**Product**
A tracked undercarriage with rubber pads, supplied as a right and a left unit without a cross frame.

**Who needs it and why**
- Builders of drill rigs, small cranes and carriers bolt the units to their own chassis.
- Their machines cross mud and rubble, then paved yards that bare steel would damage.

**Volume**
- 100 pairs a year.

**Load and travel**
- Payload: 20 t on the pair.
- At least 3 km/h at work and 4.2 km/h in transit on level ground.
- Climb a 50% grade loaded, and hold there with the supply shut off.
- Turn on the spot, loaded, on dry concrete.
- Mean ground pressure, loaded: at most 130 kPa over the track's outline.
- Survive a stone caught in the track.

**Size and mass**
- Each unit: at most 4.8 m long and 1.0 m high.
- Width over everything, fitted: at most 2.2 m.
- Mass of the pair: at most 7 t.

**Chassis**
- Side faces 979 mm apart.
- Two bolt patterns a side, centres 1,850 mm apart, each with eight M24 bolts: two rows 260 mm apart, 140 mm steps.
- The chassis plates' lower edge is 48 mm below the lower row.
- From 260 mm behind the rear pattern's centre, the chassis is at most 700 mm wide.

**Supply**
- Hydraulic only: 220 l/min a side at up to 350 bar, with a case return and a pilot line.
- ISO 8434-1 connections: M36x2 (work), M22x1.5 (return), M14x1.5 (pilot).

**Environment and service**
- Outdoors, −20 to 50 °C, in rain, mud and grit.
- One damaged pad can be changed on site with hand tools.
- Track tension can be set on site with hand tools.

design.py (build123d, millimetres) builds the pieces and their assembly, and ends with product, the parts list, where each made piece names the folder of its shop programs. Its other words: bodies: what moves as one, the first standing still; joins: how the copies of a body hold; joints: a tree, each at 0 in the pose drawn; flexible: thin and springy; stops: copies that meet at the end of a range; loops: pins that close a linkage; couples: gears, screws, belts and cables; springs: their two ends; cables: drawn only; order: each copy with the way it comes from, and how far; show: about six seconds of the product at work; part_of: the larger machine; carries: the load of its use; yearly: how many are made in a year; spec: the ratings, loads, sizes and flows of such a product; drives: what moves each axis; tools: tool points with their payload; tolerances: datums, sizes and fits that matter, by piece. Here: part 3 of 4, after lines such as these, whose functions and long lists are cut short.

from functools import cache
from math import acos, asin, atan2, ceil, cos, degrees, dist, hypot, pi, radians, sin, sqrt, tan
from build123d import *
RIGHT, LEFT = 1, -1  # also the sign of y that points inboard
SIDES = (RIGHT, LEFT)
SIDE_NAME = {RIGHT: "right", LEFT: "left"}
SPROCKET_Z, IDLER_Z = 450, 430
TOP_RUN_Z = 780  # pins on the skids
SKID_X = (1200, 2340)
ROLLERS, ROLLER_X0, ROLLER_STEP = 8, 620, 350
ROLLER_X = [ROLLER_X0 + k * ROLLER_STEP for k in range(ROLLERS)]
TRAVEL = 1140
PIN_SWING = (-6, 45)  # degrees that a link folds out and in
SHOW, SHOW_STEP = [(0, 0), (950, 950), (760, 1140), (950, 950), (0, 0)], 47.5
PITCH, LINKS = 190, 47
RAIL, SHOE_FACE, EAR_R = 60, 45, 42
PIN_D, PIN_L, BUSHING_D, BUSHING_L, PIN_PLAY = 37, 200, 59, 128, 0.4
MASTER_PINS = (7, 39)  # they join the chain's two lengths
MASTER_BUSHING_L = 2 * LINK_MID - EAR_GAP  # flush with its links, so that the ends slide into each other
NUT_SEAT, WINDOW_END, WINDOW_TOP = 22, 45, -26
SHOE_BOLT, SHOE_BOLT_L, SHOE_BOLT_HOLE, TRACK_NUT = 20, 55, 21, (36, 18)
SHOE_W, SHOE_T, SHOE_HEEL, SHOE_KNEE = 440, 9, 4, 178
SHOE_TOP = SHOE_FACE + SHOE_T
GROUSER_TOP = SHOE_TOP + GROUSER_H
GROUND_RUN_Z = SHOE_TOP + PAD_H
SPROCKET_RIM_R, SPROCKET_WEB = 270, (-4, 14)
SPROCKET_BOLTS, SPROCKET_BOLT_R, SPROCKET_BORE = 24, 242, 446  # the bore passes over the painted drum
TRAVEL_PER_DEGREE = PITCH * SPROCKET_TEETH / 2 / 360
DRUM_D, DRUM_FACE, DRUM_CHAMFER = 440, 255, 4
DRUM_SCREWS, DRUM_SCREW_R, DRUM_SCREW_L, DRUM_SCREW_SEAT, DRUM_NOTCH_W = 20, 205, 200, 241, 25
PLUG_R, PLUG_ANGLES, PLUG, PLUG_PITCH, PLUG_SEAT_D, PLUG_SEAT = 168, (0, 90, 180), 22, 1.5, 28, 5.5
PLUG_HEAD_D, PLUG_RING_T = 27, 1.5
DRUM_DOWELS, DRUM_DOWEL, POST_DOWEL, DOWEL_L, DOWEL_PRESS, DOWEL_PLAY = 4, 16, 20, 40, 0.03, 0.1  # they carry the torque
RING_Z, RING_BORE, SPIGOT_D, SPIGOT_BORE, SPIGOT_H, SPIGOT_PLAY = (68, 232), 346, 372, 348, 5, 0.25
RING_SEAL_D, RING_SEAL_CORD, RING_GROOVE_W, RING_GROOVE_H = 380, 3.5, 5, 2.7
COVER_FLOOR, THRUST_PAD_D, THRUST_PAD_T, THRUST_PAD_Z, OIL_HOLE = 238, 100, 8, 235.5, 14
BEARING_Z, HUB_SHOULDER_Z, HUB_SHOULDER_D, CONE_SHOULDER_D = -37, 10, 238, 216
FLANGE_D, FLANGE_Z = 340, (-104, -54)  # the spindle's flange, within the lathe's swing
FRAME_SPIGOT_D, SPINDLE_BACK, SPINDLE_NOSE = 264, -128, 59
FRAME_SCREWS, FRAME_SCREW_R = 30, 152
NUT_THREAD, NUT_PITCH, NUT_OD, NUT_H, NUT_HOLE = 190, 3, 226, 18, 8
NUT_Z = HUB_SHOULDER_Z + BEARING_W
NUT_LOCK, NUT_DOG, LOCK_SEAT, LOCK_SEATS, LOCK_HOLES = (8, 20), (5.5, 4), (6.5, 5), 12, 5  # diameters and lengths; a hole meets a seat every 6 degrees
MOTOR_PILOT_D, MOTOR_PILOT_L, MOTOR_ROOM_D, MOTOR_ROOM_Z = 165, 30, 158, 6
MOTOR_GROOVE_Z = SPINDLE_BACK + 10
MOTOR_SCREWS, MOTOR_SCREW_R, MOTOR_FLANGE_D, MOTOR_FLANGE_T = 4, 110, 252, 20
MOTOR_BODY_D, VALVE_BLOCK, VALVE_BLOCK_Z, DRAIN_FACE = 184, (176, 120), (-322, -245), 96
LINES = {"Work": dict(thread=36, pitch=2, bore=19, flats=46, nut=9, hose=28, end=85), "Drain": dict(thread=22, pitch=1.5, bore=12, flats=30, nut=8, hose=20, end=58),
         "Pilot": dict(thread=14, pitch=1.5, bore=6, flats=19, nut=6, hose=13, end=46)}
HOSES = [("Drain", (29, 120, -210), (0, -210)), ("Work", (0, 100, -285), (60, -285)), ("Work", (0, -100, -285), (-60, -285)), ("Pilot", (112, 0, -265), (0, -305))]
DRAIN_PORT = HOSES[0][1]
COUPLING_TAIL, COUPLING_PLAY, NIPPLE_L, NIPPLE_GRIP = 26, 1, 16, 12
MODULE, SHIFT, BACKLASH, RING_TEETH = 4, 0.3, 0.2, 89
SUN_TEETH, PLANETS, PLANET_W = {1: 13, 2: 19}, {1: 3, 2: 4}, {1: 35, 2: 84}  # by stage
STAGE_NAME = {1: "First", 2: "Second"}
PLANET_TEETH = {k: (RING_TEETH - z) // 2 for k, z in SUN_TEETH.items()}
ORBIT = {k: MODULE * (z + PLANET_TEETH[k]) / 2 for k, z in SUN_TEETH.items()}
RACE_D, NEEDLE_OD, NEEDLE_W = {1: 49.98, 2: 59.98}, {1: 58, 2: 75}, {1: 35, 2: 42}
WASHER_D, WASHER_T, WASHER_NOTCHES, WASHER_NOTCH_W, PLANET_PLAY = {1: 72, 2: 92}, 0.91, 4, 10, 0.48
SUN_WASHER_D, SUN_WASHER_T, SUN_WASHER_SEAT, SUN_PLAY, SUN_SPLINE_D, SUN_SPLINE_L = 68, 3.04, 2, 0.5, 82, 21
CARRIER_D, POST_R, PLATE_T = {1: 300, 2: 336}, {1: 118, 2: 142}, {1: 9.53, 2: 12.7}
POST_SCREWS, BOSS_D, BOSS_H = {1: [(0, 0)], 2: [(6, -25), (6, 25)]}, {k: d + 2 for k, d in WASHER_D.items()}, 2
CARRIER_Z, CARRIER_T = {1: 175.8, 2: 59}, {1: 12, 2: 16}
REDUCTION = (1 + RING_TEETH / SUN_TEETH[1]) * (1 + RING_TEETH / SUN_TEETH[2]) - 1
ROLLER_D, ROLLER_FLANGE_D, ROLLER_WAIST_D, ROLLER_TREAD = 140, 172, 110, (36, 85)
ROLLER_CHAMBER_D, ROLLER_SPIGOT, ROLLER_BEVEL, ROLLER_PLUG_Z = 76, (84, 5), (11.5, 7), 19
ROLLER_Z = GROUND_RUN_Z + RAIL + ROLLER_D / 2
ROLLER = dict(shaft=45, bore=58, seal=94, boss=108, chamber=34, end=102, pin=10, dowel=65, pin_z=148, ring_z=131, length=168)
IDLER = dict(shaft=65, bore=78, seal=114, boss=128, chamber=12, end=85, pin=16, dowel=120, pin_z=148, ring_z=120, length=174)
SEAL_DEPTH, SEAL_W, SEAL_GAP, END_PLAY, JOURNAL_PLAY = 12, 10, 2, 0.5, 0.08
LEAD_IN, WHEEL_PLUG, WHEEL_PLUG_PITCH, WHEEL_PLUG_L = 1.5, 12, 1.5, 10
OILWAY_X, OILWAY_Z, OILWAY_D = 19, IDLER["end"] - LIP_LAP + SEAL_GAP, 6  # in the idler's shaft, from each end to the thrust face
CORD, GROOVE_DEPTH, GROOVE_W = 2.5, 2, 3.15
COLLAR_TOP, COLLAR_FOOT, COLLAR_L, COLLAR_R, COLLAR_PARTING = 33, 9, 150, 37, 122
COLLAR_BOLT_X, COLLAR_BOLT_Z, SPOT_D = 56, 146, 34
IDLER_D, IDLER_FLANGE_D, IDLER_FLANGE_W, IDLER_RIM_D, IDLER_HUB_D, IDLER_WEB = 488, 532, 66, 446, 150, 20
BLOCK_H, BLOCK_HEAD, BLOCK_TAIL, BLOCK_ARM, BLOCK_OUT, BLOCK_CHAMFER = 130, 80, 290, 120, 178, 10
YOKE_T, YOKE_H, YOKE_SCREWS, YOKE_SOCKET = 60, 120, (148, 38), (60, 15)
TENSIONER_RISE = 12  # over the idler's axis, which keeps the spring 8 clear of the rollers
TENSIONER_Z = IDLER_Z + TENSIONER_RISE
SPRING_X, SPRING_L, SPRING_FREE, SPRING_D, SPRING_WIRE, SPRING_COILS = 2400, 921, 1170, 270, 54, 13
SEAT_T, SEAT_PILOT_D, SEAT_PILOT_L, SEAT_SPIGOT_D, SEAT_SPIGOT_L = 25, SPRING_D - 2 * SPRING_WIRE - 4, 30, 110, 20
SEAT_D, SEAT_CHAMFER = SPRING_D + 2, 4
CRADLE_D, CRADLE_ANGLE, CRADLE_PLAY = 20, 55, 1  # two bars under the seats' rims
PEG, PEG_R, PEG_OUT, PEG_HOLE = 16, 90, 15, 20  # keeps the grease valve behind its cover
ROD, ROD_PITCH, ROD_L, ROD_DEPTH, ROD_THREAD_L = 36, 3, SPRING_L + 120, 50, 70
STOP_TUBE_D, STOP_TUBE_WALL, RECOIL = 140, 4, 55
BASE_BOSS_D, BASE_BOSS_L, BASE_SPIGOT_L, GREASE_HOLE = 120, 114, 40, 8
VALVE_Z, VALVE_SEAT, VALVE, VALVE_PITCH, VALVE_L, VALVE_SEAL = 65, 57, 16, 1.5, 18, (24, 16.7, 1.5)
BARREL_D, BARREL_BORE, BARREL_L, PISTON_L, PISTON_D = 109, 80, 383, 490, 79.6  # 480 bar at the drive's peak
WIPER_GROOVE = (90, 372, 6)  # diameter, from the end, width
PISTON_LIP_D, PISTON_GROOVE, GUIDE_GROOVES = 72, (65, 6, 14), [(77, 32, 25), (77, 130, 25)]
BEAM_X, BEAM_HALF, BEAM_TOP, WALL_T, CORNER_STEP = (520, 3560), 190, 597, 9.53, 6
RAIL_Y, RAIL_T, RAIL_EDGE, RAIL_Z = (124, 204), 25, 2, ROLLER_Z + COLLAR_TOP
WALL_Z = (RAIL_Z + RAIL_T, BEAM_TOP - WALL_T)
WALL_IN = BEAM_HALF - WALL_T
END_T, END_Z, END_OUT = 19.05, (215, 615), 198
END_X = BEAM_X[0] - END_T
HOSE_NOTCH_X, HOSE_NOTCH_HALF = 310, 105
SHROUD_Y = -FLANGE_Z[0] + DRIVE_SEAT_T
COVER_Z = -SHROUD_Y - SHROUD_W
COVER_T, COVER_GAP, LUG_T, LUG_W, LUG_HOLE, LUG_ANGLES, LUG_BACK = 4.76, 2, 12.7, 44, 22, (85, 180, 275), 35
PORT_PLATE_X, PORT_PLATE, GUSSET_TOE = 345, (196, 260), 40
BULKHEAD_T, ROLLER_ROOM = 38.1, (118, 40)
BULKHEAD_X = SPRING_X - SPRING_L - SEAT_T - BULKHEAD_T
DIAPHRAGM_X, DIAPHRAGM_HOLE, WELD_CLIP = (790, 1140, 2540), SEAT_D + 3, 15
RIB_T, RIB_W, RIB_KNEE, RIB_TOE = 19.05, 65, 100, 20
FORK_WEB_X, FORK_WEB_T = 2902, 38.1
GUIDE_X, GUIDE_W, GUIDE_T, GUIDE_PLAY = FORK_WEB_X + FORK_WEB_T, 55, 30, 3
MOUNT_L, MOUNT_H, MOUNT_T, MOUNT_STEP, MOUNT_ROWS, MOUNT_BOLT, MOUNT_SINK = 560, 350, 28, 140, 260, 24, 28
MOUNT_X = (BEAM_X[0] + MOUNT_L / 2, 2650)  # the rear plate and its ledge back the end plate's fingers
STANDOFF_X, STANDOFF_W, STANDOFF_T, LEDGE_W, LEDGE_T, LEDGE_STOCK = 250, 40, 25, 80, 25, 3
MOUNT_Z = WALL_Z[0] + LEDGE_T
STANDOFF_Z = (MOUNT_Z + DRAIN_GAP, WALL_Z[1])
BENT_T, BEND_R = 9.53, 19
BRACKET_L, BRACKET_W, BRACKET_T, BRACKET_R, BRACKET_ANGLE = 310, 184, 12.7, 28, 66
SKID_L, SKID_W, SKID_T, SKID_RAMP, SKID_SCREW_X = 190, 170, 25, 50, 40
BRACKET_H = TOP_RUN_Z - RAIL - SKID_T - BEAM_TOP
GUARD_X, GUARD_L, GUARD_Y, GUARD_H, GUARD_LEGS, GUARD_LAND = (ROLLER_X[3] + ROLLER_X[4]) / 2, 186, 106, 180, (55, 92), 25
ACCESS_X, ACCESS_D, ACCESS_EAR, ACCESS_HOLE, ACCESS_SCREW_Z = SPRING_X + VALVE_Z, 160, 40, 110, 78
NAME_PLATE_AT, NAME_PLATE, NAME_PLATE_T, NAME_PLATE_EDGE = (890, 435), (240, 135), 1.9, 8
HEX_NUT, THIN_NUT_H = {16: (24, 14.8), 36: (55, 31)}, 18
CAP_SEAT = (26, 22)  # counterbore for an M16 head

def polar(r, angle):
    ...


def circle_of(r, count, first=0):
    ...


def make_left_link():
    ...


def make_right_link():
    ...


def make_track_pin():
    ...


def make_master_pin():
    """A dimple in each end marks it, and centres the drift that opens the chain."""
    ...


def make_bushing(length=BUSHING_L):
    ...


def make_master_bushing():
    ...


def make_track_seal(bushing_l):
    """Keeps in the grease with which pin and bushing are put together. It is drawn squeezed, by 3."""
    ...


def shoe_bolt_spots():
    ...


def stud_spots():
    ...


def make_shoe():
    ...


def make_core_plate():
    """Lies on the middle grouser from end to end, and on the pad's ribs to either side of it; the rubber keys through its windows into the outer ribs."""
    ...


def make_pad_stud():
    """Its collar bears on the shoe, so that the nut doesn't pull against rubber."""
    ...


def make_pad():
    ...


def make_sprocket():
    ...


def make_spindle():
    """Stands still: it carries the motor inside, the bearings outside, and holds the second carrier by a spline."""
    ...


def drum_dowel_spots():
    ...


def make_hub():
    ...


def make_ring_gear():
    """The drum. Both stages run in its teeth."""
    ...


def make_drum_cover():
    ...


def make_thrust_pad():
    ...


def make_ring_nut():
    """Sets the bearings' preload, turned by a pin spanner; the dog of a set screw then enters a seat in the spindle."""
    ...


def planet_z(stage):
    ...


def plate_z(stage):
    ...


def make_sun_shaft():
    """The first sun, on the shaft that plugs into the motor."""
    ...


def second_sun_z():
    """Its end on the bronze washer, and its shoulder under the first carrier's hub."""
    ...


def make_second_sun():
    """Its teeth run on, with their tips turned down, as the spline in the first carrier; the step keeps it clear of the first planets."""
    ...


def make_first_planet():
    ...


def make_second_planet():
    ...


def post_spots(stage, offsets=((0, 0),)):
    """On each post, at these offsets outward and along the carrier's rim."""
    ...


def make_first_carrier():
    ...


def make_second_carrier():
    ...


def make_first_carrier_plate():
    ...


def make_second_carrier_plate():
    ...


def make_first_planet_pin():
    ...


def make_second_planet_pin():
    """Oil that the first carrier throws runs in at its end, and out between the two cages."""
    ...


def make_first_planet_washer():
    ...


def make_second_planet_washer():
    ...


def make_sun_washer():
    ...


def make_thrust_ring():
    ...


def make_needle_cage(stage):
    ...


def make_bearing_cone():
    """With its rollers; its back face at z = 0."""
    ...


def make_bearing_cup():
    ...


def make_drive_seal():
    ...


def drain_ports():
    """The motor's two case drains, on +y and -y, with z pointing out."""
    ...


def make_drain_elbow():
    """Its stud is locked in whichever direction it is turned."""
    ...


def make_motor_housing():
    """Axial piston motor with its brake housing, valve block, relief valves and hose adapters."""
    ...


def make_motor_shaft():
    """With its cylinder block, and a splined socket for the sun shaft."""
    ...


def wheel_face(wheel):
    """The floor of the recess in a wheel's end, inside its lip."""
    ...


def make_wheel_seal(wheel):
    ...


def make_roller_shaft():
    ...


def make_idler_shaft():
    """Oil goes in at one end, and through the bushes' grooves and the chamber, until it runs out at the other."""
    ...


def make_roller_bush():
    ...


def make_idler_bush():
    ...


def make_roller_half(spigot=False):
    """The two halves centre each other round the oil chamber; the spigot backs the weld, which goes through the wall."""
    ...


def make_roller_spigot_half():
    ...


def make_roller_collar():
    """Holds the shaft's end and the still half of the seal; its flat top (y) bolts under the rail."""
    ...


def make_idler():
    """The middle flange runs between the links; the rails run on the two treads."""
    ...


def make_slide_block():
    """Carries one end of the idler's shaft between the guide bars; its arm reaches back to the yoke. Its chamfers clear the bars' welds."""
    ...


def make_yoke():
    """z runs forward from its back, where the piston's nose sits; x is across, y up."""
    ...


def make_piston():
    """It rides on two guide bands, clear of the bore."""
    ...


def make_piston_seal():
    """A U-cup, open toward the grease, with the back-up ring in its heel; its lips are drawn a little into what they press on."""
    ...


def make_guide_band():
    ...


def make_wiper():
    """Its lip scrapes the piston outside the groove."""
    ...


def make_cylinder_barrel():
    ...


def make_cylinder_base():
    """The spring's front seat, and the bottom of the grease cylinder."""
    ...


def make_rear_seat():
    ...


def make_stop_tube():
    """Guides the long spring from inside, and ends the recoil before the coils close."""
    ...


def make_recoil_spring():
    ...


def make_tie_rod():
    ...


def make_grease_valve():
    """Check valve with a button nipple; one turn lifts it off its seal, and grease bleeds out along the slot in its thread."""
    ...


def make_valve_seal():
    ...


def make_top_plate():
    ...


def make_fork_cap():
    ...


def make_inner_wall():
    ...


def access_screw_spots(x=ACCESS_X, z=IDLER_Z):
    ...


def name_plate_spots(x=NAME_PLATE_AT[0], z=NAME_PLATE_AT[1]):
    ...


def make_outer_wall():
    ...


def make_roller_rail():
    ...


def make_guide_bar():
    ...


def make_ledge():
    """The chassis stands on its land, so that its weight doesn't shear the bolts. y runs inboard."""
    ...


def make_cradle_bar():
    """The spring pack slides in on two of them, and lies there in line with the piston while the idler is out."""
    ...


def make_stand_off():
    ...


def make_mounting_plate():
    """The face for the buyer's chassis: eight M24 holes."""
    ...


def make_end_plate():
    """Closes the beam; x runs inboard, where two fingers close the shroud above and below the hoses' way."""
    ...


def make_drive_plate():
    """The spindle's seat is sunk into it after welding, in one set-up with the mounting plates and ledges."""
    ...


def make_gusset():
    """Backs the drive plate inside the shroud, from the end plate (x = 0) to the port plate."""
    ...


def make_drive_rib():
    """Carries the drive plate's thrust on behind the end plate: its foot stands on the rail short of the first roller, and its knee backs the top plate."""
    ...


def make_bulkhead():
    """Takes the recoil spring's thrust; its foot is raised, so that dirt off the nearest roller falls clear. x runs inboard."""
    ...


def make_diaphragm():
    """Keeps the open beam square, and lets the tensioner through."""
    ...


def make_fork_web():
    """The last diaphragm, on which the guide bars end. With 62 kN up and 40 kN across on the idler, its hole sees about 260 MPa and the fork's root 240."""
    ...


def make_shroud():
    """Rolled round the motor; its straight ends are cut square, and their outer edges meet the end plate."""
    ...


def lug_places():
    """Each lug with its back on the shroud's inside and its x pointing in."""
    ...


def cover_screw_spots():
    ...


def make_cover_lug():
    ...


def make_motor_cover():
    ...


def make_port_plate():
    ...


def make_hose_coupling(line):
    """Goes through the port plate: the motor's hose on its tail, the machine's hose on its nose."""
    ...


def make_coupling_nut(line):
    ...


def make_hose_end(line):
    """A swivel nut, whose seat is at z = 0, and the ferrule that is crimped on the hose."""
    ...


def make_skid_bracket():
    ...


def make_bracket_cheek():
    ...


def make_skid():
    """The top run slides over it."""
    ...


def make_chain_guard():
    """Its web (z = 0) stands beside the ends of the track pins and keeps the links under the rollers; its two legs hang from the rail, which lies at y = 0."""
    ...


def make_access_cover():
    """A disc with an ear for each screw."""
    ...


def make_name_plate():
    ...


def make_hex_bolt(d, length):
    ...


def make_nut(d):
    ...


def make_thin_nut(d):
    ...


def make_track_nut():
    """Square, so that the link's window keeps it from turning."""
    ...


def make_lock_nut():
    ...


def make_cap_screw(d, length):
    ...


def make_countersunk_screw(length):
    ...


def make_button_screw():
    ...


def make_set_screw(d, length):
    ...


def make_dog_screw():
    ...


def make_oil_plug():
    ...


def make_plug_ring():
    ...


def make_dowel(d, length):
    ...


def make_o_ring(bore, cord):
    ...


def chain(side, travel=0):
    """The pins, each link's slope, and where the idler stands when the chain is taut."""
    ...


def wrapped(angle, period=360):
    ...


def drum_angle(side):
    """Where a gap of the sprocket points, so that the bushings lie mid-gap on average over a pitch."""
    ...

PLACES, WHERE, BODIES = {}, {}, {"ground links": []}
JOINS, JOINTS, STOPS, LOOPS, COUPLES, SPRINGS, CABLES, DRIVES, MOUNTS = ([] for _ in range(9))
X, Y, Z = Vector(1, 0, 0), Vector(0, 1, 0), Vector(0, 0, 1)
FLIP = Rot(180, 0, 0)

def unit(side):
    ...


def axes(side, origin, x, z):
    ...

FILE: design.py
def drive_axes(side):
    return axes(side, (0, 0, SPROCKET_Z), X, -side * Y)


def upright(side, y0, y1, x=0, z=0):
    """For a plate that stands lengthwise between y0 and y1."""
    return axes(side, (x, max(y0, y1), z), X, -Y)


def across(side, x, t, z=0):
    """For a plate that stands across from x to x + t, its own x inboard."""
    return axes(side, (x if side == RIGHT else x + t, 0, z), side * Y, side * X)


def spot(place, *xyz):
    return [round(v, 3) for v in (place * Pos(*xyz) if xyz else place).position]


def heading(place, way):
    return [round(v, 5) + 0 for v in (place * Pos(way)).position - place.position]


def on(place, spots, z=0, turn=Rot()):
    return [place * Pos(x, y, z) * turn for x, y in spots]


def body(side, name):
    return "ground links" if name == "link 1" else f"{SIDE_NAME[side]} {name}"


def lay(piece, moves_with, *places):
    """Enters copies of a piece, and gives their names."""
    known = PLACES.setdefault(piece, [])
    names = [f"{piece}-{len(known) + k + 1}" for k in range(len(places))]
    known += places
    WHERE.update(zip(names, places))
    BODIES.setdefault(moves_with, []).extend(names)
    return names


def join(how, first, second, pairs=False):
    JOINS.extend([a, b, how] for a, b in (zip(first, second) if pairs else ((a, b) for a in first for b in second)))


def joint(side, name, kind, carrier, moves, place, way, **more):
    JOINTS.append({"name": f"{SIDE_NAME[side]} {name}", "type": kind, "on": body(side, carrier), "moves": body(side, moves), "at": spot(place),
                   "axis": heading(place, way), **more})
    return JOINTS[-1]["name"]


def come(copies, place, way, travel):
    """The step that brings copies in from a direction of place."""
    return [{"put": copies, "from": heading(place, way), "travel": travel}]


def own(copies, travel, way=Z):
    """Steps that bring each copy in from a direction of its own; those that come the same way go in together."""
    ways = {}
    for name in copies:
        ways.setdefault(tuple(heading(WHERE[name], way)), []).append(name)
    return [{"put": names, "from": list(along), "travel": travel} for along, names in ways.items()]


def round_corner(copies, place, *legs):
    """The step that brings copies in along several legs, given from their seat outward."""
    return [{"put": copies, "path": [heading(place, leg) for leg in legs]}]


def aside(name, first, steps):
    return [{"group": name, "steps": [{"put": first}, *steps]}]


def weld_frame(side):
    """MAG welds throughout, whose beads aren't drawn; the guide bars are clamped to a setting bar and have an 8 mm fillet above and below.
    Bulkhead and fork web are warmed to 100 C, and the arc is aimed at them, so that they fuse with the thinner walls.
    The drive rib, the rear mounting plate and its ledge are welded through to the end plate; the rib has two 8 mm fillets on the rail and two on the top plate.
    The drive's seat, the mounting faces and the tapped holes are cut afterwards, and then it is painted."""
    base, drive, frame, middle, ways = unit(side), drive_axes(side), body(side, "frame"), sum(BEAM_X) / 2, (1, -1)
    rails = lay("Roller rail", frame, *[base * Pos(middle, way * side * sum(RAIL_Y) / 2, RAIL_Z + RAIL_T / 2) * Rot(90 - 90 * way * side, 0, 0) for way in ways])
    inner = lay("Inner wall", frame, upright(side, side * WALL_IN, side * BEAM_HALF))
    outer = lay("Outer wall", frame, upright(side, -side * WALL_IN, -side * BEAM_HALF))
    guides = lay("Guide bar", frame, *[base * Pos((GUIDE_X + BEAM_X[1]) / 2, way * side * (WALL_IN - GUIDE_W / 2), IDLER_Z + z) for way in ways
                                      for z in (-(BLOCK_H + GUIDE_T) / 2, (BLOCK_H + GUIDE_T) / 2 + GUIDE_PLAY)])
    webs = lay("Bulkhead", frame, across(side, BULKHEAD_X, BULKHEAD_T, TENSIONER_Z)) + lay("Diaphragm", frame, *[across(side, x, WALL_T, TENSIONER_Z) for x in DIAPHRAGM_X])
    cradle = lay("Cradle bar", frame, *on(axes(side, (BULKHEAD_X + BULKHEAD_T, 0, TENSIONER_Z), Y, X), [polar((SEAT_D + CRADLE_D) / 2 + CRADLE_PLAY, way * CRADLE_ANGLE - 90) for way in ways]))
    join("weld", [webs[0], webs[-1]], cradle)
    webs += lay("Fork web", frame, across(side, FORK_WEB_X, FORK_WEB_T, TENSIONER_Z))
    top = lay("Top plate", frame, base * Pos(0, 0, WALL_Z[1]))
    cap = lay("Fork cap", frame, base * Pos(0, 0, BEAM_TOP))
    end = lay("End plate", frame, across(side, END_X, END_T))
    plate = lay("Drive plate", frame, drive * Pos(0, 0, -SHROUD_Y))
    rib = lay("Drive rib", frame, upright(side, side * (SHROUD_Y - RIB_T), side * SHROUD_Y))
    gussets = lay("Gusset", frame, *on(drive, [(END_X, HOSE_NOTCH_HALF), (END_X, -HOSE_NOTCH_HALF - END_T)], -SHROUD_Y, Rot(-90, 0, 0)))
    ports = lay("Port plate", frame, drive * Pos(PORT_PLATE_X, 0, -SHROUD_Y) * Rot(0, 90, 0))
    shroud = lay("Shroud", frame, drive * Pos(0, 0, COVER_Z))
    lugs = lay("Cover lug", frame, *[drive * Pos(0, 0, COVER_Z + COVER_T) * place for place in lug_places()])
    ledges = lay("Ledge", frame, *[base * Pos(x, side * (BEAM_HALF + LEDGE_W / 2), MOUNT_Z - LEDGE_T / 2) * Rot(0, 0, 90 - 90 * side) for x in MOUNT_X])
    posts = lay("Stand-off", frame, *[axes(side, (x + way * STANDOFF_X, side * (BEAM_HALF + STANDOFF_T / 2), sum(STANDOFF_Z) / 2), Z, Y) for x in MOUNT_X for way in ways])
    mounts = lay("Mounting plate", frame, *[axes(side, (x, side * (BEAM_HALF + STANDOFF_T), MOUNT_Z + MOUNT_H / 2), -side * X, side * Y) for x in MOUNT_X])
    brackets = lay("Skid bracket", frame, *[base * Pos(x, 0, BEAM_TOP) for x in SKID_X])
    cheeks = lay("Bracket cheek", frame, *[axes(side, (x, way * (BRACKET_W / 2 - BENT_T), BEAM_TOP), -way * X, way * Y) for x in SKID_X for way in ways])
    guards = lay("Chain guard", frame, *[axes(side, (GUARD_X, way * side * GUARD_Y, RAIL_Z), -way * side * X, way * side * Y) for way in ways])
    MOUNTS.extend(mounts)
    for first, second in ((inner, [rails[0], *guides[:2], *ledges, *posts]), (outer, [rails[1], *guides[2:]]), (inner + outer + top, webs + end), (rails, webs + end),
                          (top, inner + outer + cap + brackets + cheeks), (end, plate + gussets + shroud), (plate, gussets + ports + shroud), (ports, gussets), (shroud, lugs), (webs[-1:], guides),
                          (mounts[:1], [ledges[0], *posts[:2]]), (mounts[1:], [ledges[1], *posts[2:]]), (brackets[:1], cheeks[:2]), (brackets[1:], cheeks[2:]),
                          (rib, [*top, rails[0]]), (end, [*rib, mounts[0], ledges[0]])):
        join("weld", first, second)
    join("weld", rails, guards, pairs=True)
    return [*own(top, 50), *come(inner + outer, base, -Z, 320), *come(webs, base, -Z, 320), *come(rib, base, -Z, 320), *come(cradle, base, -Z, 160), *come(guides, base, X, 650), *come(rails, base, -Z, 50),
            *come(ledges, base, side * Y, 50), *come(posts, base, side * Y, 100), *own(mounts, 80), *come(end, base, -X, 50), *come(plate, base, -X, 50),
            *come(gussets, drive, -Z, 250), *come(ports, drive, -Z, 250), *come(shroud, drive, -Z, 250), *come(lugs, drive, -Z, 50), *own(cap + brackets, 50),
            *own(cheeks, 30), *come(guards, base, -Z, 50)]


def build_wheel(side, kind, wheel, place, moves, holds, ends):
    """Shaft, bushes and seals of a roller or the idler. Gives the bushes, the two halves of each seal, the dowels, and the steps up to the seals."""
    shaft = lay(f"{kind} shaft", holds, place)
    bushes = lay(f"{kind} bush", moves, *ends)
    faces = [end * Pos(0, 0, wheel_face(wheel) + SEAL_GAP / 2) for end in ends]
    turning, still = lay(f"{kind} seal, turning half", moves, *[face * FLIP for face in faces]), lay(f"{kind} seal, still half", holds, *faces)
    rings = lay(f"{kind} O-ring", holds, *[end * Pos(0, 0, wheel["ring_z"]) for end in ends])
    dowels = lay(f"{kind} dowel", holds, *[end * Pos(0, wheel["dowel"] / 2, wheel["pin_z"]) * Rot(90, 0, 0) for end in ends])
    join("press", shaft, dowels)
    steps = [*own(bushes, wheel["end"]), *own(shaft, 2 * wheel["length"]), *[s for pair, end in zip(zip(turning, still), ends) for s in come(list(pair), end, Z, 110)],
             *own(rings, 60)]
    return bushes, turning, still, dowels, steps


def build_roller(side, k):
    frame, roller, place = body(side, "frame"), body(side, f"roller {k}"), axes(side, (ROLLER_X[k - 1], 0, ROLLER_Z), X, -Y)
    ends = [place, place * Rot(0, 180, 0)]
    halves = lay("Roller half", roller, ends[0]) + lay("Roller spigot half", roller, ends[1])
    bushes, turning, still, dowels, steps = build_wheel(side, "Roller", ROLLER, place, roller, frame, ends)
    plugs = lay("Wheel plug", roller, *[end * Pos(ROLLER_WAIST_D / 2 - 1, 0, ROLLER_PLUG_Z) * Rot(0, 90, 0) for end in ends])
    collars = lay("Roller collar", frame, *ends)
    bolts = lay("Roller bolt, thread lock", frame, *[end * Pos(way * COLLAR_BOLT_X, COLLAR_FOOT, COLLAR_BOLT_Z) * Rot(90, 0, 0) for end in ends for way in (1, -1)])
    join("weld", halves[:1], halves[1:])
    join("press", halves + halves + collars, bushes + turning + still, pairs=True)
    joint(side, f"roller {k}", "hinge", "frame", f"roller {k}", place, -Z)
    return [*aside(roller, halves[:1], [*own(halves[1:], 20), *steps, *own(collars, 80), *own(dowels, 80, -Z), *own(plugs, 20)]),
            *come([f"@{roller}"], place, -Y, 150), *own(bolts, 60)]


def build_tensioner(side):
    """The tie rod goes into the base with thread lock; the spring is closed in a press before its nuts go on."""
    frame, cylinder, front = body(side, "frame"), body(side, "cylinder"), axes(side, (SPRING_X, 0, TENSIONER_Z), -side * Y, X)
    rear = front * Pos(0, 0, -SPRING_L)
    base = lay("Cylinder base", cylinder, front)
    barrel = lay("Cylinder barrel", cylinder, front * Pos(0, 0, BASE_BOSS_L))
    port = front * Pos(VALVE_SEAT, 0, VALVE_Z) * Rot(0, 90, 0)
    washer, valve = lay("Valve seal", cylinder, port), lay("Grease valve", cylinder, port * Pos(0, 0, VALVE_SEAL[2]))
    rod = lay("Tie rod", cylinder, front * Pos(0, 0, ROD_DEPTH - SEAT_PILOT_L - ROD_L))
    tube = lay("Stop tube", cylinder, rear * Pos(0, 0, SEAT_PILOT_L + RECOIL))
    spring, seat = lay("Recoil spring", frame, rear), lay("Rear seat", frame, rear)
    back = rear * Pos(0, 0, -SEAT_T - SEAT_SPIGOT_L) * FLIP
    nut, lock = lay("Tie rod nut", cylinder, back), lay("Tie rod lock nut", cylinder, back * Pos(0, 0, HEX_NUT[ROD][1]))
    peg, wiper = lay("Seat peg", frame, rear * Pos(PEG_R, 0, -SEAT_T - PEG_OUT)), lay("Wiper", cylinder, front * Pos(0, 0, BASE_BOSS_L + WIPER_GROOVE[1]))
    join("weld", base, barrel + tube)
    join("press", seat, peg)
    recoil = joint(side, "recoil", "slide", "frame", "cylinder", front, Z, range=[-RECOIL, 0])
    STOPS.extend([{"joint": recoil, "at": -RECOIL, "between": tube + seat}, {"joint": recoil, "at": 0, "between": nut + seat}])
    SPRINGS.append({"copy": spring[0], "from": [frame, spot(rear)], "to": [cylinder, spot(front)]})
    return [*aside(cylinder, base, [*own(barrel, 30), *own(tube, 30, -Z), *own(washer, 30), *own(valve, 30), *own(wiper, 30), *own(rod, ROD_L, -Z), *own(spring, ROD_L, -Z),
                                    *own(seat, 150, -Z), *own(nut, 60), *own(lock, 40), *own(peg, 40, -Z)]),
            *come([f"@{cylinder}"], front, Z, BEAM_X[1] - BULKHEAD_X + 100)]


def build_idler(side):
    idler_x, carriage, wheel = chain(side)[2], body(side, "carriage"), body(side, "idler")
    place, back = axes(side, (idler_x, 0, IDLER_Z), X, -Y), axes(side, (idler_x - BLOCK_TAIL - YOKE_T, 0, IDLER_Z), Y, X)
    ends, foot = [place, place * FLIP], back * Pos(0, TENSIONER_RISE, YOKE_SOCKET[1] - PISTON_L)
    idler = lay("Idler", wheel, place)
    bushes, turning, still, dowels, steps = build_wheel(side, "Idler", IDLER, place, wheel, carriage, ends)
    blocks, plugs = lay("Slide block", carriage, *ends), lay("Wheel plug", carriage, *[end * Pos(OILWAY_X, 0, IDLER["length"] - 1) for end in ends])
    yoke, piston = lay("Yoke", carriage, back), lay("Piston", carriage, foot)
    cup, bands = lay("Piston seal", carriage, foot * Pos(0, 0, PISTON_GROOVE[1])), lay("Guide band", carriage, *[foot * Pos(0, 0, z) for _, z, _ in GUIDE_GROOVES])
    nose = lay("Cap screw, thread lock", carriage, back * Pos(0, TENSIONER_RISE, YOKE_T - CAP_SEAT[1]))
    screws = lay("Yoke screw, thread lock", carriage, *on(back, [(i * YOKE_SCREWS[0], j * YOKE_SCREWS[1]) for i in (1, -1) for j in (1, -1)], CAP_SEAT[1], FLIP))
    join("press", idler, bushes + turning)
    join("press", blocks, still, pairs=True)
    join("press", piston, cup)
    stroke = round(idler_x - BLOCK_TAIL - YOKE_T + YOKE_SOCKET[1] - PISTON_L - SPRING_X - BASE_BOSS_L - BASE_SPIGOT_L, 2)
    # Grease, shut in by the valve, holds the piston, and only the chain ends its way out. A new chain is taut at 0, so that more grease
    # closes the spring; a worn one takes the same stroke with the spring at rest, and the idler's axle is then still 35 within the guides.
    adjuster = joint(side, "adjuster", "slide", "cylinder", "carriage", foot, Z, range=[-stroke, RECOIL], after={f"{SIDE_NAME[side]} recoil": -RECOIL})
    STOPS.append({"joint": adjuster, "at": -stroke, "between": [piston[0], BODIES[body(side, "cylinder")][0]]})
    joint(side, "idler", "hinge", "carriage", "idler", place, -Z)
    pusher = body(side, "yoke")
    return [*aside(pusher, yoke, [*own(piston, 30, -Z), *own(nose, 60), *own(cup, 40, -Z), {"put": bands, "in_place": "wound"}]),
            *aside(carriage, idler, [*steps, *own(blocks, 110), *own(dowels, 140, -Z), *own(plugs, 20), *come([f"@{pusher}"], back, -Z, 30), *own(screws, 80)]),
            *come([f"@{carriage}"], back, Z, 950)]


def mesh(stage, carrier_angle, ring_angle):
    """How the planets and the sun stand between the ring's teeth."""
    planet, orbits = PLANET_TEETH[stage], [carrier_angle + k * 360 / PLANETS[stage] for k in range(PLANETS[stage])]
    sun = carrier_angle + (180 + 180 * planet - RING_TEETH * (ring_angle - carrier_angle)) / SUN_TEETH[stage]
    return [(a, a + RING_TEETH / planet * (ring_angle - a)) for a in orbits], sun

def build_stage(side, stage, holder, carrier_angle, ring_angle):
    """A carrier with its planets. Gives the planets with their joints, the sun's angle, and the steps."""
    drive, name, holds, (orbits, sun) = drive_axes(side), STAGE_NAME[stage], body(side, holder), mesh(stage, carrier_angle, ring_angle)
    place, centres = drive * Rot(0, 0, carrier_angle), [polar(ORBIT[stage], a) for a, _ in orbits]
    carrier = lay(f"{name} carrier", holds, place * Pos(0, 0, CARRIER_Z[stage]))
    pins = lay(f"{name} planet pin", holds, *[drive * Rot(0, 0, a) * Pos(ORBIT[stage], 0, CARRIER_Z[stage]) for a, _ in orbits])
    washers = [lay(f"{name} planet washer", holds, *on(drive, centres, z)) for z in (CARRIER_Z[stage] + CARRIER_T[stage], plate_z(stage) - WASHER_T)]
    cages = [lay(f"{name} needle cage", holds, *on(drive, centres, planet_z(stage) + z)) for z in range(0, PLANET_W[stage], NEEDLE_W[stage])]
    planets, joints = [], []
    for k, (centre, (_, angle)) in enumerate(zip(centres, orbits), 1):
        wheel, axis = f"{name.lower()} planet {k}", drive * Pos(*centre, planet_z(stage))
        planets += lay(f"{name} planet", body(side, wheel), axis * Rot(0, 0, angle))
        joints.append(joint(side, wheel, "hinge", holder, wheel, axis, -side * Z))
    plate = lay(f"{name} carrier plate", holds, place * Pos(0, 0, plate_z(stage)))
    top = plate_z(stage) + PLATE_T[stage]
    dowels = [lay("Post dowel", holds, *on(place, post_spots(stage), top - DOWEL_L - 0.5))] if stage == 2 else []
    screws = lay("Carrier screw, thread lock", holds, *on(place, post_spots(stage, POST_SCREWS[stage]), top))
    for pressed in (pins, *dowels):
        join("press", carrier + plate, pressed)
    group = body(side, f"{name.lower()} stage")
    steps = aside(group, carrier, [s for layer in (pins, washers[0], *cages, planets, washers[1], plate, *dowels, screws) for s in own(layer, 110)])
    return planets, joints, sun, steps + come([f"@{group}"], drive, Z, 200)


def build_drive(side):
    frame, drum, drive, angle = body(side, "frame"), body(side, "drum"), drive_axes(side), side * drum_angle(side)
    turned, seal_face = drive * Rot(0, 0, angle), drive * Pos(0, 0, FLANGE_Z[1] + SEAL_GAP / 2)
    seats = [drive * Pos(0, 0, BEARING_Z), drive * Pos(0, 0, NUT_Z) * FLIP]
    spindle, hub = lay("Spindle", frame, drive), lay("Hub", drum, turned)
    seal = lay("Drive seal, still half", frame, seal_face * FLIP) + lay("Drive seal, turning half", drum, seal_face)
    cones, cups = lay("Bearing cone", frame, *seats), lay("Bearing cup", drum, *seats)
    nut = lay("Ring nut", frame, drive * Pos(0, 0, NUT_Z))
    lock = lay("Ring nut lock, thread lock", frame, drive * Pos(NUT_THREAD / 2 + NUT_LOCK[1] - NUT_DOG[1], 0, NUT_Z + NUT_H / 2) * Rot(0, 90, 0))
    sprocket_joint = joint(side, "sprocket", "hinge", "frame", "drum", drive, -side * Z)
    ring, dowels = lay("Ring gear", drum, turned), lay("Drum dowel", drum, *on(turned, drum_dowel_spots(), RING_Z[0] - DOWEL_L / 2))
    cords = lay("Drum O-ring", drum, *[drive * Pos(0, 0, z + way * (RING_GROOVE_H - RING_SEAL_CORD / 2)) for z, way in zip(RING_Z, (1, -1))])
    slow, slow_joints, carrier_angle, second_stage = build_stage(side, 2, "frame", 0, angle)
    sun = lay("Second sun", body(side, "first carrier"), drive * Pos(0, 0, second_sun_z()[0]) * Rot(0, 0, carrier_angle))
    sun_washer = lay("Sun washer", frame, drive * Pos(0, 0, CARRIER_Z[2] + CARRIER_T[2] - SUN_WASHER_SEAT))
    washer = lay("Thrust ring", frame, drive * Pos(0, 0, plate_z(2) + PLATE_T[2]))
    carrier_joint = joint(side, "first carrier", "hinge", "frame", "first carrier", drive, -side * Z)
    fast, fast_joints, motor_angle, first_stage = build_stage(side, 1, "first carrier", carrier_angle, angle)
    shaft = lay("Sun shaft", body(side, "motor"), drive * Rot(0, 0, motor_angle))
    cover, pad = lay("Drum cover", drum, turned), lay("Thrust pad", drum, drive * Pos(0, 0, THRUST_PAD_Z))
    long_screws = lay("Drum screw", drum, *on(turned, circle_of(DRUM_SCREW_R, DRUM_SCREWS), DRUM_SCREW_SEAT))
    copper, plugs = (lay(piece, drum, *on(turned, [polar(PLUG_R, a) for a in PLUG_ANGLES], DRUM_FACE - PLUG_SEAT + z)) for piece, z in (("Plug ring", 0), ("Oil plug", PLUG_RING_T)))
    sprocket = lay("Sprocket", drum, turned)
    rim_screws = lay("Cap screw, thread lock", drum, *on(turned, circle_of(SPROCKET_BOLT_R, SPROCKET_BOLTS), SPROCKET_WEB[1]))
    frame_screws = lay("Cap screw, thread lock", frame, *on(drive, circle_of(FRAME_SCREW_R, FRAME_SCREWS), -SHROUD_Y, FLIP))
    motor = lay("Motor housing", frame, drive) + lay("Motor shaft", body(side, "motor"), drive * Rot(0, 0, motor_angle))
    pilot_ring = lay("Motor O-ring", frame, drive * Pos(0, 0, MOTOR_GROOVE_Z + GROOVE_W / 2))
    motor_screws = lay("Motor screw", frame, *on(drive, circle_of(MOTOR_SCREW_R, MOTOR_SCREWS, 45), SPINDLE_BACK - MOTOR_FLANGE_T, FLIP))
    motor_joint = joint(side, "motor", "hinge", "frame", "motor", drive, -side * Z)
    join("press", spindle + hub + hub + hub + cover, seal + cups + pad, pairs=True)
    join("press", hub, dowels)
    planet_ratio = (1 + RING_TEETH / SUN_TEETH[2]) * RING_TEETH / PLANET_TEETH[1]
    COUPLES.extend([*[{"follows": j, "drive": sprocket_joint, "ratio": RING_TEETH / PLANET_TEETH[2], "between": [p, *ring]} for j, p in zip(slow_joints, slow)],
                    {"follows": carrier_joint, "drive": slow_joints[0], "ratio": -PLANET_TEETH[2] / SUN_TEETH[2], "between": sun + slow[:1]},
                    *[{"follows": j, "drive": sprocket_joint, "ratio": planet_ratio, "between": [p, *ring], "planet": True}
                      for j, p in zip(fast_joints, fast)],
                    {"follows": motor_joint, "drive": fast_joints[0], "ratio": -REDUCTION / planet_ratio, "between": shaft + fast[:1], "planet": True}])
    DRIVES.append({"joint": sprocket_joint, "by": motor, "rated": 25000, "peak": 38000, "speed": 240, "brake": True})
    lid, gearbox, sealed_motor = (body(side, name) for name in ("cover", "final drive", "sealed motor"))
    return [*aside(lid, cover, own(pad, 20, -Z)),
            *aside(gearbox, spindle, [*come(seal, drive, Z, 150), *come([cones[0], cups[0]], drive, Z, 120), *own(hub, 130), *come([cones[1], cups[1]], drive, Z, 70), *own(nut, 40),
                                      *round_corner(lock, drive, 25 * X, 50 * Z), *own(dowels, 30), *own(cords[:1], 40), *own(ring, 30), *second_stage, *own(sun_washer, 160), *own(sun, 160), *own(washer, 80),
                                      *first_stage, *own(shaft, 280),
                                      *own(cords[1:], 20), *come([f"@{lid}"], drive, Z, 30), *own(long_screws, 220), *own(copper, 20), *own(plugs, 30), *own(sprocket, 300), *own(rim_screws, 280)]),
            *come([f"@{gearbox}"], drive, Z, 330), *own(frame_screws, 270),
            *aside(sealed_motor, motor, own(pilot_ring, 130)), *come([f"@{sealed_motor}"], drive, -Z, 360), *own(motor_screws, 260)]


def close_frame(side):
    """Hoses, skids and covers."""
    frame, drive, base, wall = body(side, "frame"), drive_axes(side), unit(side), axes(side, (0, -side * BEAM_HALF, 0), X, -side * Y)
    # The case drains from whichever of its two ports is on top, so that it stays full; the lower one is plugged.
    forward, lower = heading(drive, X), drive * drain_ports()[side == RIGHT]
    drain = lay("Drain elbow", frame, drive * Pos(0, side * DRAIN_FACE, DRAIN_PORT[2]) * Rot(90 - 90 * side, 0, 0))
    couplings = round_corner(drain, drive, 45 * side * Y, -200 * Z)
    for piece, z in (("Plug ring", 0), ("Oil plug", PLUG_RING_T)):
        couplings += round_corner(lay(piece, frame, lower * Pos(0, 0, z)), drive, -45 * side * Y, -200 * Z)
    for line, (x, y, z), on_plate in HOSES:
        port, length = drive * Pos(PORT_PLATE_X, side * on_plate[0], on_plate[1]) * Rot(0, 90, 0), LINES[line]["end"] - NIPPLE_GRIP
        ends = [drive * Pos(x, side * y, z) * Rot(0, 90, 0), port * Pos(0, 0, -COUPLING_TAIL) * FLIP]
        couplings += round_corner(lay(f"{line} coupling", frame, port * Pos(0, 0, WALL_T)), drive, 50 * X, -200 * Z)
        couplings += round_corner(lay(f"{line} coupling nut", frame, port * FLIP), drive, -40 * X, -200 * Z)
        for end, way in zip(ends, (1, -1)):
            couplings += round_corner(lay(f"{line} hose end", frame, end), drive, 30 * way * X, -200 * Z)
        CABLES.append({"d": LINES[line]["hose"], "finish": "black rubber", "through": [[frame, spot(end, 0, 0, length), forward] for end in ends]})
    cover = lay("Motor cover", frame, drive * Pos(0, 0, COVER_Z))
    screws = lay("Cover screw, thread lock", frame, *on(drive, cover_screw_spots(), COVER_Z, FLIP))
    skids = lay("Skid", frame, *[base * Pos(x, 0, BEAM_TOP + BRACKET_H) for x in SKID_X])
    sunk = lay("Skid screw, thread lock", frame, *on(base, [(x + way * SKID_SCREW_X, 0) for x in SKID_X for way in (1, -1)], TOP_RUN_Z - RAIL))
    plates = lay("Access cover", frame, wall * Pos(ACCESS_X, side * IDLER_Z)) + lay("Name plate", frame, wall * Pos(NAME_PLATE_AT[0], side * NAME_PLATE_AT[1]))
    screws += lay("Cover screw, thread lock", frame, *on(wall, [(x, side * z) for x, z in access_screw_spots()], COVER_T))
    screws += lay("Name plate screw, thread lock", frame, *on(wall, [(x, side * z) for x, z in name_plate_spots()], NAME_PLATE_T))
    return [*couplings, *own(cover, 30, -Z), *own(skids + plates, 30), *own(screws + sunk, 50)]


def build_chain(side):
    """Each link goes sideways over the end of the bushing before it; the master pins close the chain. Each shoe covers the lip of the one before, so they begin on the sprocket."""
    (pins, slopes, _), base, (rear, front), halves, links, masters, shoes = chain(side), unit(side), MASTER_PINS, [], [], [], []
    hindmost, foremost = pins.index(min(pins)), max(range(LINKS - 1), key=lambda k: pins[k][0] + pins[k + 1][0])
    for k in range(LINKS):
        link, place = body(side, f"link {k + 1}"), base * Pos(pins[k][0], 0, pins[k][1]) * Rot(0, -slopes[k], 0)
        crosswise, moulded = place * Rot(90, 0, 0), body(side, f"pad {k + 1}")
        kind, between = ("Master", MASTER_BUSHING_L) if k in MASTER_PINS else ("Track", BUSHING_L)
        bushing = lay("Master bushing" if k + 1 in MASTER_PINS else "Bushing", link, crosswise * Pos(PITCH, 0, 0))
        pair = lay("Left link", link, place) + lay("Right link", link, place)
        seals = lay(f"{kind} seal", link, *[crosswise * turn * Pos(0, 0, between / 2) for turn in (FLIP, Rot())])
        pin = lay(f"{kind} pin", link, crosswise)
        shoe, pad = lay("Shoe", link, place), lay("Pad", link, place)
        nuts = lay("Shoe nut", link, *on(place, shoe_bolt_spots(), NUT_SEAT, FLIP))
        bolts = lay("Shoe bolt", link, *on(place, shoe_bolt_spots(), SHOE_TOP))
        core = lay("Core plate", link, place * Pos(0, 0, GROUSER_TOP))
        studs = lay("Pad stud", link, *on(place, stud_spots(), SHOE_TOP))
        pad_nuts = lay("Pad nut", link, *on(place, stud_spots(), SHOE_FACE, FLIP))
        join("press", pair, bushing + pin)
        join("weld", core, studs)
        join("overmould", pad, core)
        if k:
            joint(side, f"pin {k + 1}", "hinge", f"link {k}", f"link {k + 1}", place, Y, range=[round(a - wrapped(slopes[k - 1] - slopes[k]), 2) for a in PIN_SWING], limp=True)
        else:
            LOOPS.append({"between": [body(side, f"link {LINKS}"), link], "at": spot(place), "axis": heading(place, Y)})
            travel = joint(side, "travel", "slide", "link 1", "frame", base * Pos(pins[0][0], 0, GROUND_RUN_Z + RAIL), X, range=[-TRAVEL, TRAVEL], lifts_off=True)
        if k == foremost:
            STOPS.append({"joint": f"{SIDE_NAME[side]} adjuster", "at": RECOIL, "between": [f"Idler-{SIDES.index(side) + 1}", pair[0]]})
        if k == hindmost - 1:
            COUPLES.append({"follows": travel, "drive": f"{SIDE_NAME[side]} sprocket", "ratio": TRAVEL_PER_DEGREE,
                            "between": [*bushing, f"Sprocket-{SIDES.index(side) + 1}"]})
        inner, outer = (body(side, f"{half} link {k + 1}") for half in ("inner", "outer"))
        for name, plate, seal, more in zip((inner, outer), pair[::side], seals[::side], (come(bushing, place, -side * Y, 70), [])):
            halves += aside(name, [plate], [*own([seal], 50, -Z), *more])
        links.append([*round_corner([f"@{inner}"], place, 4 * side * Y, 150 * Z), *round_corner([f"@{outer}"], place, -30 * side * Y, 150 * Z)])
        (masters if k in MASTER_PINS else links[-1]).extend(come(pin, place, -side * Y, PIN_L + 30))
        # The guards cover the windows of the ground run's links, so its nuts are laid on their seats before it goes under the frame
        nuts_in = [*come(nuts[::2], place, Y, SHOE_W * 0.7), *come(nuts[1::2], place, -Y, SHOE_W * 0.7)]
        with_link, with_shoe = ([], nuts_in) if rear <= k < front else (nuts_in, [])
        links[-1].extend(with_link)
        # The pad is compression-moulded over its core, and bonded to it as it cures
        shoes.append([*own(shoe, 60), *with_shoe, *own(bolts, 80),
                      *aside(moulded, core, [*own(studs, 20, -Z), {"put": pad, "in_place": "poured"}]), *come([f"@{moulded}"], place, Z, 70),
                      *round_corner(pad_nuts[::2], place, -30 * Z, 160 * Y), *round_corner(pad_nuts[1::2], place, -30 * Z, -160 * Y)])
    ground_run = body(side, "ground run")
    return [*halves, *sum(links[rear:front], []), {"group": ground_run, "steps": sum(links[front:] + links[:rear], [])}, *come([f"@{ground_run}"], base, -Z, 150), *masters,
            *sum(shoes[hindmost:] + shoes[:hindmost], [])]


ORDER = [step for side in SIDES for step in weld_frame(side)]
ORDER += [step for side in SIDES for step in (*build_drive(side), *build_tensioner(side), *build_idler(side), *[s for k in range(ROLLERS) for s in build_roller(side, k + 1)],
                                              *close_frame(side), *build_chain(side))]


def running(side, travel):
    """Every joint of one unit after it has run so far."""
    (_, slopes, idler_x), (_, drawn, taut), name = chain(side, travel), chain(side), SIDE_NAME[side]
    turned = [now - then for now, then in zip(slopes, drawn)]
    values = {"sprocket": travel / TRAVEL_PER_DEGREE, "recoil": min(0, idler_x - taut), "idler": degrees(travel / (IDLER_D / 2 + RAIL)),
              **{f"roller {k + 1}": degrees(travel / (ROLLER_D / 2)) for k in range(ROLLERS)}, **{f"pin {k + 1}": wrapped(turned[k - 1] - turned[k]) for k in range(1, LINKS)}}
    return {f"{name} {key}": round(value, 4) for key, value in values.items()}


def drive_to(start, end):
    count = round(max(abs(b - a) for a, b in zip(start, end)) / SHOW_STEP)
    return [{"move": {key: value for side, a, b in zip(SIDES, start, end) for key, value in running(side, a + (b - a) * k / count).items()}, "seconds": 0.1, "steady": True}
            for k in range(1, count + 1)]


def copies(piece, part):
    return [place * part for place in PLACES[piece]]


if __name__ == "__main__":
    assembly = Compound(children=[
        *copies("Roller rail", make_roller_rail()),  # Roller rail
        *copies("Inner wall", make_inner_wall()),  # Inner wall
        *copies("Outer wall", make_outer_wall()),  # Outer wall
        *copies("Guide bar", make_guide_bar()),  # Guide bar
        *copies("Bulkhead", make_bulkhead()),  # Bulkhead
        *copies("Diaphragm", make_diaphragm()),  # Diaphragm
        *copies("Fork web", make_fork_web()),  # Fork web
        *copies("Cradle bar", make_cradle_bar()),  # Cradle bar
        *copies("Top plate", make_top_plate()),  # Top plate
        *copies("Fork cap", make_fork_cap()),  # Fork cap
        *copies("End plate", make_end_plate()),  # End plate
        *copies("Drive plate", make_drive_plate()),  # Drive plate
        *copies("Drive rib", make_drive_rib()),  # Drive rib
        *copies("Gusset", make_gusset()),  # Gusset
        *copies("Port plate", make_port_plate()),  # Port plate
        *copies("Shroud", make_shroud()),  # Shroud
        *copies("Cover lug", make_cover_lug()),  # Cover lug
        *copies("Ledge", make_ledge()),  # Ledge
        *copies("Stand-off", make_stand_off()),  # Stand-off
        *copies("Mounting plate", make_mounting_plate()),  # Mounting plate
        *copies("Skid bracket", make_skid_bracket()),  # Skid bracket
        *copies("Bracket cheek", make_bracket_cheek()),  # Bracket cheek
        *copies("Chain guard", make_chain_guard()),  # Chain guard
        *copies("Motor cover", make_motor_cover()),  # Motor cover
        *copies("Access cover", make_access_cover()),  # Access cover
        *copies("Name plate", make_name_plate()),  # Name plate
        *copies("Skid", make_skid()),  # Skid
        *copies("Spindle", make_spindle()),  # Spindle
        *copies("Hub", make_hub()),  # Hub
        *copies("Ring nut", make_ring_nut()),  # Ring nut
        *copies("Ring gear", make_ring_gear()),  # Ring gear
        *copies("Second carrier", make_second_carrier()),  # Second carrier
        *copies("Second planet pin", make_second_planet_pin()),  # Second planet pin
        *copies("Second planet", make_second_planet()),  # Second planet
        *copies("Second carrier plate", make_second_carrier_plate()),  # Second carrier plate
        *copies("Second sun", make_second_sun()),  # Second sun
        *copies("First carrier", make_first_carrier()),  # First carrier
        *copies("First planet pin", make_first_planet_pin()),  # First planet pin
        *copies("First planet", make_first_planet()),  # First planet
        *copies("First carrier plate", make_first_carrier_plate()),  # First carrier plate
        *copies("Sun shaft", make_sun_shaft()),  # Sun shaft
        *copies("First planet washer", make_first_planet_washer()),  # First planet washer
        *copies("Second planet washer", make_second_planet_washer()),  # Second planet washer
        *copies("Sun washer", make_sun_washer()),  # Sun washer
        *copies("Thrust ring", make_thrust_ring()),  # Thrust ring
        *copies("Thrust pad", make_thrust_pad()),  # Thrust pad
        *copies("Drum cover", make_drum_cover()),  # Drum cover
        *copies("Sprocket", make_sprocket()),  # Sprocket
        *copies("Cylinder base", make_cylinder_base()),  # Cylinder base
        *copies("Cylinder barrel", make_cylinder_barrel()),  # Cylinder barrel
        *copies("Tie rod", make_tie_rod()),  # Tie rod
        *copies("Stop tube", make_stop_tube()),  # Stop tube
        *copies("Recoil spring", make_recoil_spring()),  # Recoil spring
        *copies("Rear seat", make_rear_seat()),  # Rear seat
        *copies("Piston", make_piston()),  # Piston
        *copies("Yoke", make_yoke()),  # Yoke
        *copies("Slide block", make_slide_block()),  # Slide block
        *copies("Idler", make_idler()),  # Idler
        *copies("Idler shaft", make_idler_shaft()),  # Idler shaft
        *copies("Idler bush", make_idler_bush()),  # Idler bush
        *copies("Roller half", make_roller_half()),  # Roller half
        *copies("Roller spigot half", make_roller_spigot_half()),  # Roller spigot half
        *copies("Roller shaft", make_roller_shaft()),  # Roller shaft
        *copies("Roller bush", make_roller_bush()),  # Roller bush
        *copies("Roller collar", make_roller_collar()),  # Roller collar
        *copies("Left link", make_left_link()),  # Left link
        *copies("Right link", make_right_link()),  # Right link
        *copies("Bushing", make_bushing()),  # Bushing
        *copies("Master bushing", make_master_bushing()),  # Master bushing
        *copies("Track pin", make_track_pin()),  # Track pin
        *copies("Master pin", make_master_pin()),  # Master pin
        *copies("Shoe", make_shoe()),  # Shoe
        *copies("Pad", make_pad()),  # Pad
        *copies("Core plate", make_core_plate()),  # Core plate
        *copies("Pad stud", make_pad_stud()),  # Pad stud
        *copies("Motor housing", make_motor_housing()),  # Motor housing
        *copies("Motor shaft", make_motor_shaft()),  # Motor shaft
        *copies("Bearing cone", make_bearing_cone()),  # Bearing cone
        *copies("Bearing cup", make_bearing_cup()),  # Bearing cup
        *copies("First needle cage", make_needle_cage(1)),  # First needle cage
        *copies("Second needle cage", make_needle_cage(2)),  # Second needle cage
        *copies("Drive seal, still half", make_drive_seal()),  # Drive seal, still half
        *copies("Drive seal, turning half", make_drive_seal()),  # Drive seal, turning half
        *copies("Idler seal, still half", make_wheel_seal(IDLER)),  # Idler seal, still half
        *copies("Idler seal, turning half", make_wheel_seal(IDLER)),  # Idler seal, turning half
        *copies("Roller seal, still half", make_wheel_seal(ROLLER)),  # Roller seal, still half
        *copies("Roller seal, turning half", make_wheel_seal(ROLLER)),  # Roller seal, turning half
        *copies("Track seal", make_track_seal(BUSHING_L)),  # Track seal
        *copies("Master seal", make_track_seal(MASTER_BUSHING_L)),  # Master seal
        *copies("Grease valve", make_grease_valve()),  # Grease valve
        *copies("Valve seal", make_valve_seal()),  # Valve seal
        *copies("Piston seal", make_piston_seal()),  # Piston seal
        *copies("Guide band", make_guide_band()),  # Guide band
        *copies("Wiper", make_wiper()),  # Wiper
        *copies("Oil plug", make_oil_plug()),  # Oil plug
        *copies("Plug ring", make_plug_ring()),  # Plug ring
        *copies("Work coupling nut", make_coupling_nut("Work")),  # Work coupling nut
        *copies("Drain coupling nut", make_coupling_nut("Drain")),  # Drain coupling nut
        *copies("Pilot coupling nut", make_coupling_nut("Pilot")),  # Pilot coupling nut
        *copies("Drum dowel", make_dowel(DRUM_DOWEL, DOWEL_L)),  # Drum dowel
        *copies("Post dowel", make_dowel(POST_DOWEL, DOWEL_L)),  # Post dowel
        *copies("Seat peg", make_dowel(PEG, DOWEL_L)),  # Seat peg
        *copies("Tie rod lock nut", make_thin_nut(ROD)),  # Tie rod lock nut
        *copies("Work coupling", make_hose_coupling("Work")),  # Work coupling
        *copies("Drain coupling", make_hose_coupling("Drain")),  # Drain coupling
        *copies("Pilot coupling", make_hose_coupling("Pilot")),  # Pilot coupling
        *copies("Work hose end", make_hose_end("Work")),  # Work hose end
        *copies("Drain hose end", make_hose_end("Drain")),  # Drain hose end
        *copies("Pilot hose end", make_hose_end("Pilot")),  # Pilot hose end
        *copies("Drain elbow", make_drain_elbow()),  # Drain elbow
        *copies("Drum O-ring", make_o_ring(RING_SEAL_D, RING_SEAL_CORD)),  # Drum O-ring
        *copies("Motor O-ring", make_o_ring(MOTOR_PILOT_D - 2 * GROOVE_DEPTH, CORD)),  # Motor O-ring
        *copies("Idler O-ring", make_o_ring(IDLER["shaft"] - 2 * GROOVE_DEPTH, CORD)),  # Idler O-ring
        *copies("Roller O-ring", make_o_ring(ROLLER["shaft"] - 2 * GROOVE_DEPTH, CORD)),  # Roller O-ring
        *copies("Idler dowel", make_dowel(IDLER["pin"], IDLER["dowel"])),  # Idler dowel
        *copies("Roller dowel", make_dowel(ROLLER["pin"], ROLLER["dowel"])),  # Roller dowel
        *copies("Drum screw", make_cap_screw(14, DRUM_SCREW_L)),  # Drum screw
        *copies("Cap screw, thread lock", make_cap_screw(16, 45)),  # Cap screw, thread lock
        *copies("Motor screw", make_cap_screw(16, 40)),  # Motor screw
        *copies("Yoke screw, thread lock", make_cap_screw(16, 60)),  # Yoke screw, thread lock
        *copies("Carrier screw, thread lock", make_countersunk_screw(30)),  # Carrier screw, thread lock
        *copies("Skid screw, thread lock", make_countersunk_screw(40)),  # Skid screw, thread lock
        *copies("Ring nut lock, thread lock", make_dog_screw()),  # Ring nut lock, thread lock
        *copies("Wheel plug", make_set_screw(WHEEL_PLUG, WHEEL_PLUG_L)),  # Wheel plug
        *copies("Roller bolt, thread lock", make_hex_bolt(16, 45)),  # Roller bolt, thread lock
        *copies("Cover screw, thread lock", make_hex_bolt(10, 16)),  # Cover screw, thread lock
        *copies("Name plate screw, thread lock", make_button_screw()),  # Name plate screw, thread lock
        *copies("Tie rod nut", make_nut(ROD)),  # Tie rod nut
        *copies("Shoe bolt", make_hex_bolt(SHOE_BOLT, SHOE_BOLT_L)),  # Shoe bolt
        *copies("Shoe nut", make_track_nut()),  # Shoe nut
        *copies("Pad nut", make_lock_nut()),  # Pad nut
    ])


def made(material, finish, *names, **more):
    return {name: {"folder": name.lower().replace(" ", "_").replace("-", "_"), "material": material, "finish": finish, **more} for name in names}


def thread(male, d, pitch, z0, z1):
    return [{"male": male, "d": d, "pitch": pitch, "from": [0, 0, z0], "to": [0, 0, z1]}]


def face_seal(kind, size, grams):
    return {f"{kind} seal, {half} half": {"bought": f"metal face seal for plain bores (type DF) {size}, NBR rings", "material": "cast iron", "finish": "blackened steel", "grams": grams}
            for half in ("still", "turning")}


def bulkhead_coupling(line, d, pitch, nut):
    zinc = {"material": "steel", "finish": "zinc steel"}
    return {f"{line} coupling": {"bought": f"ISO 8434-1 bulkhead coupling M{d}x{pitch}", **zinc, "grams": round(0.3 * d * d), "threads": thread(True, d, pitch, 0, -WALL_T - COUPLING_TAIL)},
            f"{line} coupling nut": {"bought": f"DIN 80705 lock nut M{d}x{pitch}", **zinc, "grams": round(0.05 * d * d), "threads": thread(False, d, pitch, 0, nut)},
            f"{line} hose end": {"bought": f"ISO 12151-2 crimped hose fitting with swivel nut M{d}x{pitch}", **zinc, "grams": round(0.3 * d * d), "threads": thread(False, d, pitch, -NIPPLE_GRIP, 0)}}


def nipple_thread(line, x, y, z):
    return {"male": True, "d": LINES[line]["thread"], "pitch": LINES[line]["pitch"], "from": [x - NIPPLE_L, y, z], "to": [x, y, z]}


def placed(z):
    """The drum's dowel holes, held to a close position."""
    return [{"at": [round(x, 3), round(y, 3), z], "position": 0.06} for x, y in drum_dowel_spots()]


S355, ALLOY, GEAR_STEEL, BLACK = "structural steel S355", "alloy steel 42CrMo4", "case-hardening steel 16MnCr5", "black paint"
MOTOR = "hydraulic axial piston motor 170 cm3, 350 bar, two speeds, with counterbalance valve and spring-applied plate brake of 600 N m"
BEARING = "taper roller bearing L540049/L540010"
BOTH = [SIDE_NAME[side] for side in SIDES]

product = {
    "name": "Steel crawler undercarriage with bolt-on rubber pads",
    "yearly": 100,
    "part_of": "crawler drill rig",
    "pieces": {
        **made(S355, BLACK, "Roller rail", "Inner wall", "Outer wall", "Guide bar", "Bulkhead", "Diaphragm", "Fork web", "Cradle bar", "Top plate", "Fork cap", "End plate", "Drive plate", "Drive rib", "Gusset",
               "Port plate", "Shroud", "Cover lug", "Stand-off", "Skid bracket", "Bracket cheek", "Chain guard", "Motor cover", "Access cover",
               "Cylinder barrel", "Stop tube", "Slide block"),
        **made(S355, "steel", "Mounting plate", "Ledge"),
        **made("aluminium 5052-H32", "#3cb08a paint", "Name plate"),
        **made("wear steel 450 HB", BLACK, "Skid"),
        **made("ductile iron", BLACK, "Hub", "Drum cover", "Roller collar"),
        **made("ductile iron", BLACK, "Spindle", threads=thread(True, NUT_THREAD, NUT_PITCH, NUT_Z + 2, SPINDLE_NOSE)),
        **made("steel C45", "steel", "Ring nut", threads=thread(False, NUT_THREAD, NUT_PITCH, 0, NUT_H)),
        **made(ALLOY, BLACK, "Ring gear", "Sprocket", "Idler", "Yoke"),
        **made(ALLOY, BLACK, "Roller half", "Roller spigot half", "Left link", "Right link"),
        **made(ALLOY, "#3c3e44 paint", "Shoe"),
        **made(ALLOY, "blackened steel", "Track pin", "Master pin", "Roller shaft", "Idler shaft"),
        **made(GEAR_STEEL, "blackened steel", "Bushing", "Master bushing"),
        **made(GEAR_STEEL, "steel", "Sun shaft", "Second sun", "First planet", "Second planet", "First planet pin", "Second planet pin"),
        **made(ALLOY, "steel", "First carrier", "Second carrier", "First carrier plate", "Second carrier plate"),
        **made("phosphor bronze", "bronze", "First planet washer", "Second planet washer", "Sun washer", "Thrust ring", "Thrust pad", "Roller bush", "Idler bush"),
        **made(S355, BLACK, "Cylinder base", threads=thread(False, ROD, ROD_PITCH, -SEAT_PILOT_L, ROD_DEPTH + 4 - SEAT_PILOT_L)),
        **made(S355, BLACK, "Rear seat"),
        **made(ALLOY, "blackened steel", "Tie rod", threads=thread(True, ROD, ROD_PITCH, 0, ROD_THREAD_L) + thread(True, ROD, ROD_PITCH, ROD_L - ROD_THREAD_L, ROD_L)),
        **made("spring steel", BLACK, "Recoil spring"),  # 52CrMoV4 bar, coiled hot, tempered to 1450 to 1750 MPa, its ends ground, shot-peened and preset
        **made("steel C45", "chrome", "Piston"),
        **made("rubber NR", "#f2b818 rubber", "Pad"),
        **made(S355, "zinc steel", "Core plate"),
        **made("cold-heading steel C10C", "zinc steel", "Pad stud"),
        "Motor housing": {"bought": MOTOR, "material": "cast iron", "finish": BLACK, "grams": 44000,
                          "threads": [*[nipple_thread(line, *at) for line, at, _ in HOSES[1:]],
                                      *[{"male": False, "d": PLUG, "pitch": PLUG_PITCH, "from": spot(port), "to": spot(port, 0, 0, -NIPPLE_L)} for port in drain_ports()]]},
        "Drain elbow": {"bought": "ISO 8434-1 adjustable stud elbow M22x1.5", "material": "steel", "finish": "zinc steel", "grams": 170,
                        "threads": [nipple_thread("Drain", DRAIN_PORT[0], DRAIN_PORT[1] - DRAIN_FACE, 0),
                                    {"male": True, "d": PLUG, "pitch": PLUG_PITCH, "from": [0, 0, 0], "to": [0, -NIPPLE_GRIP, 0]}]},
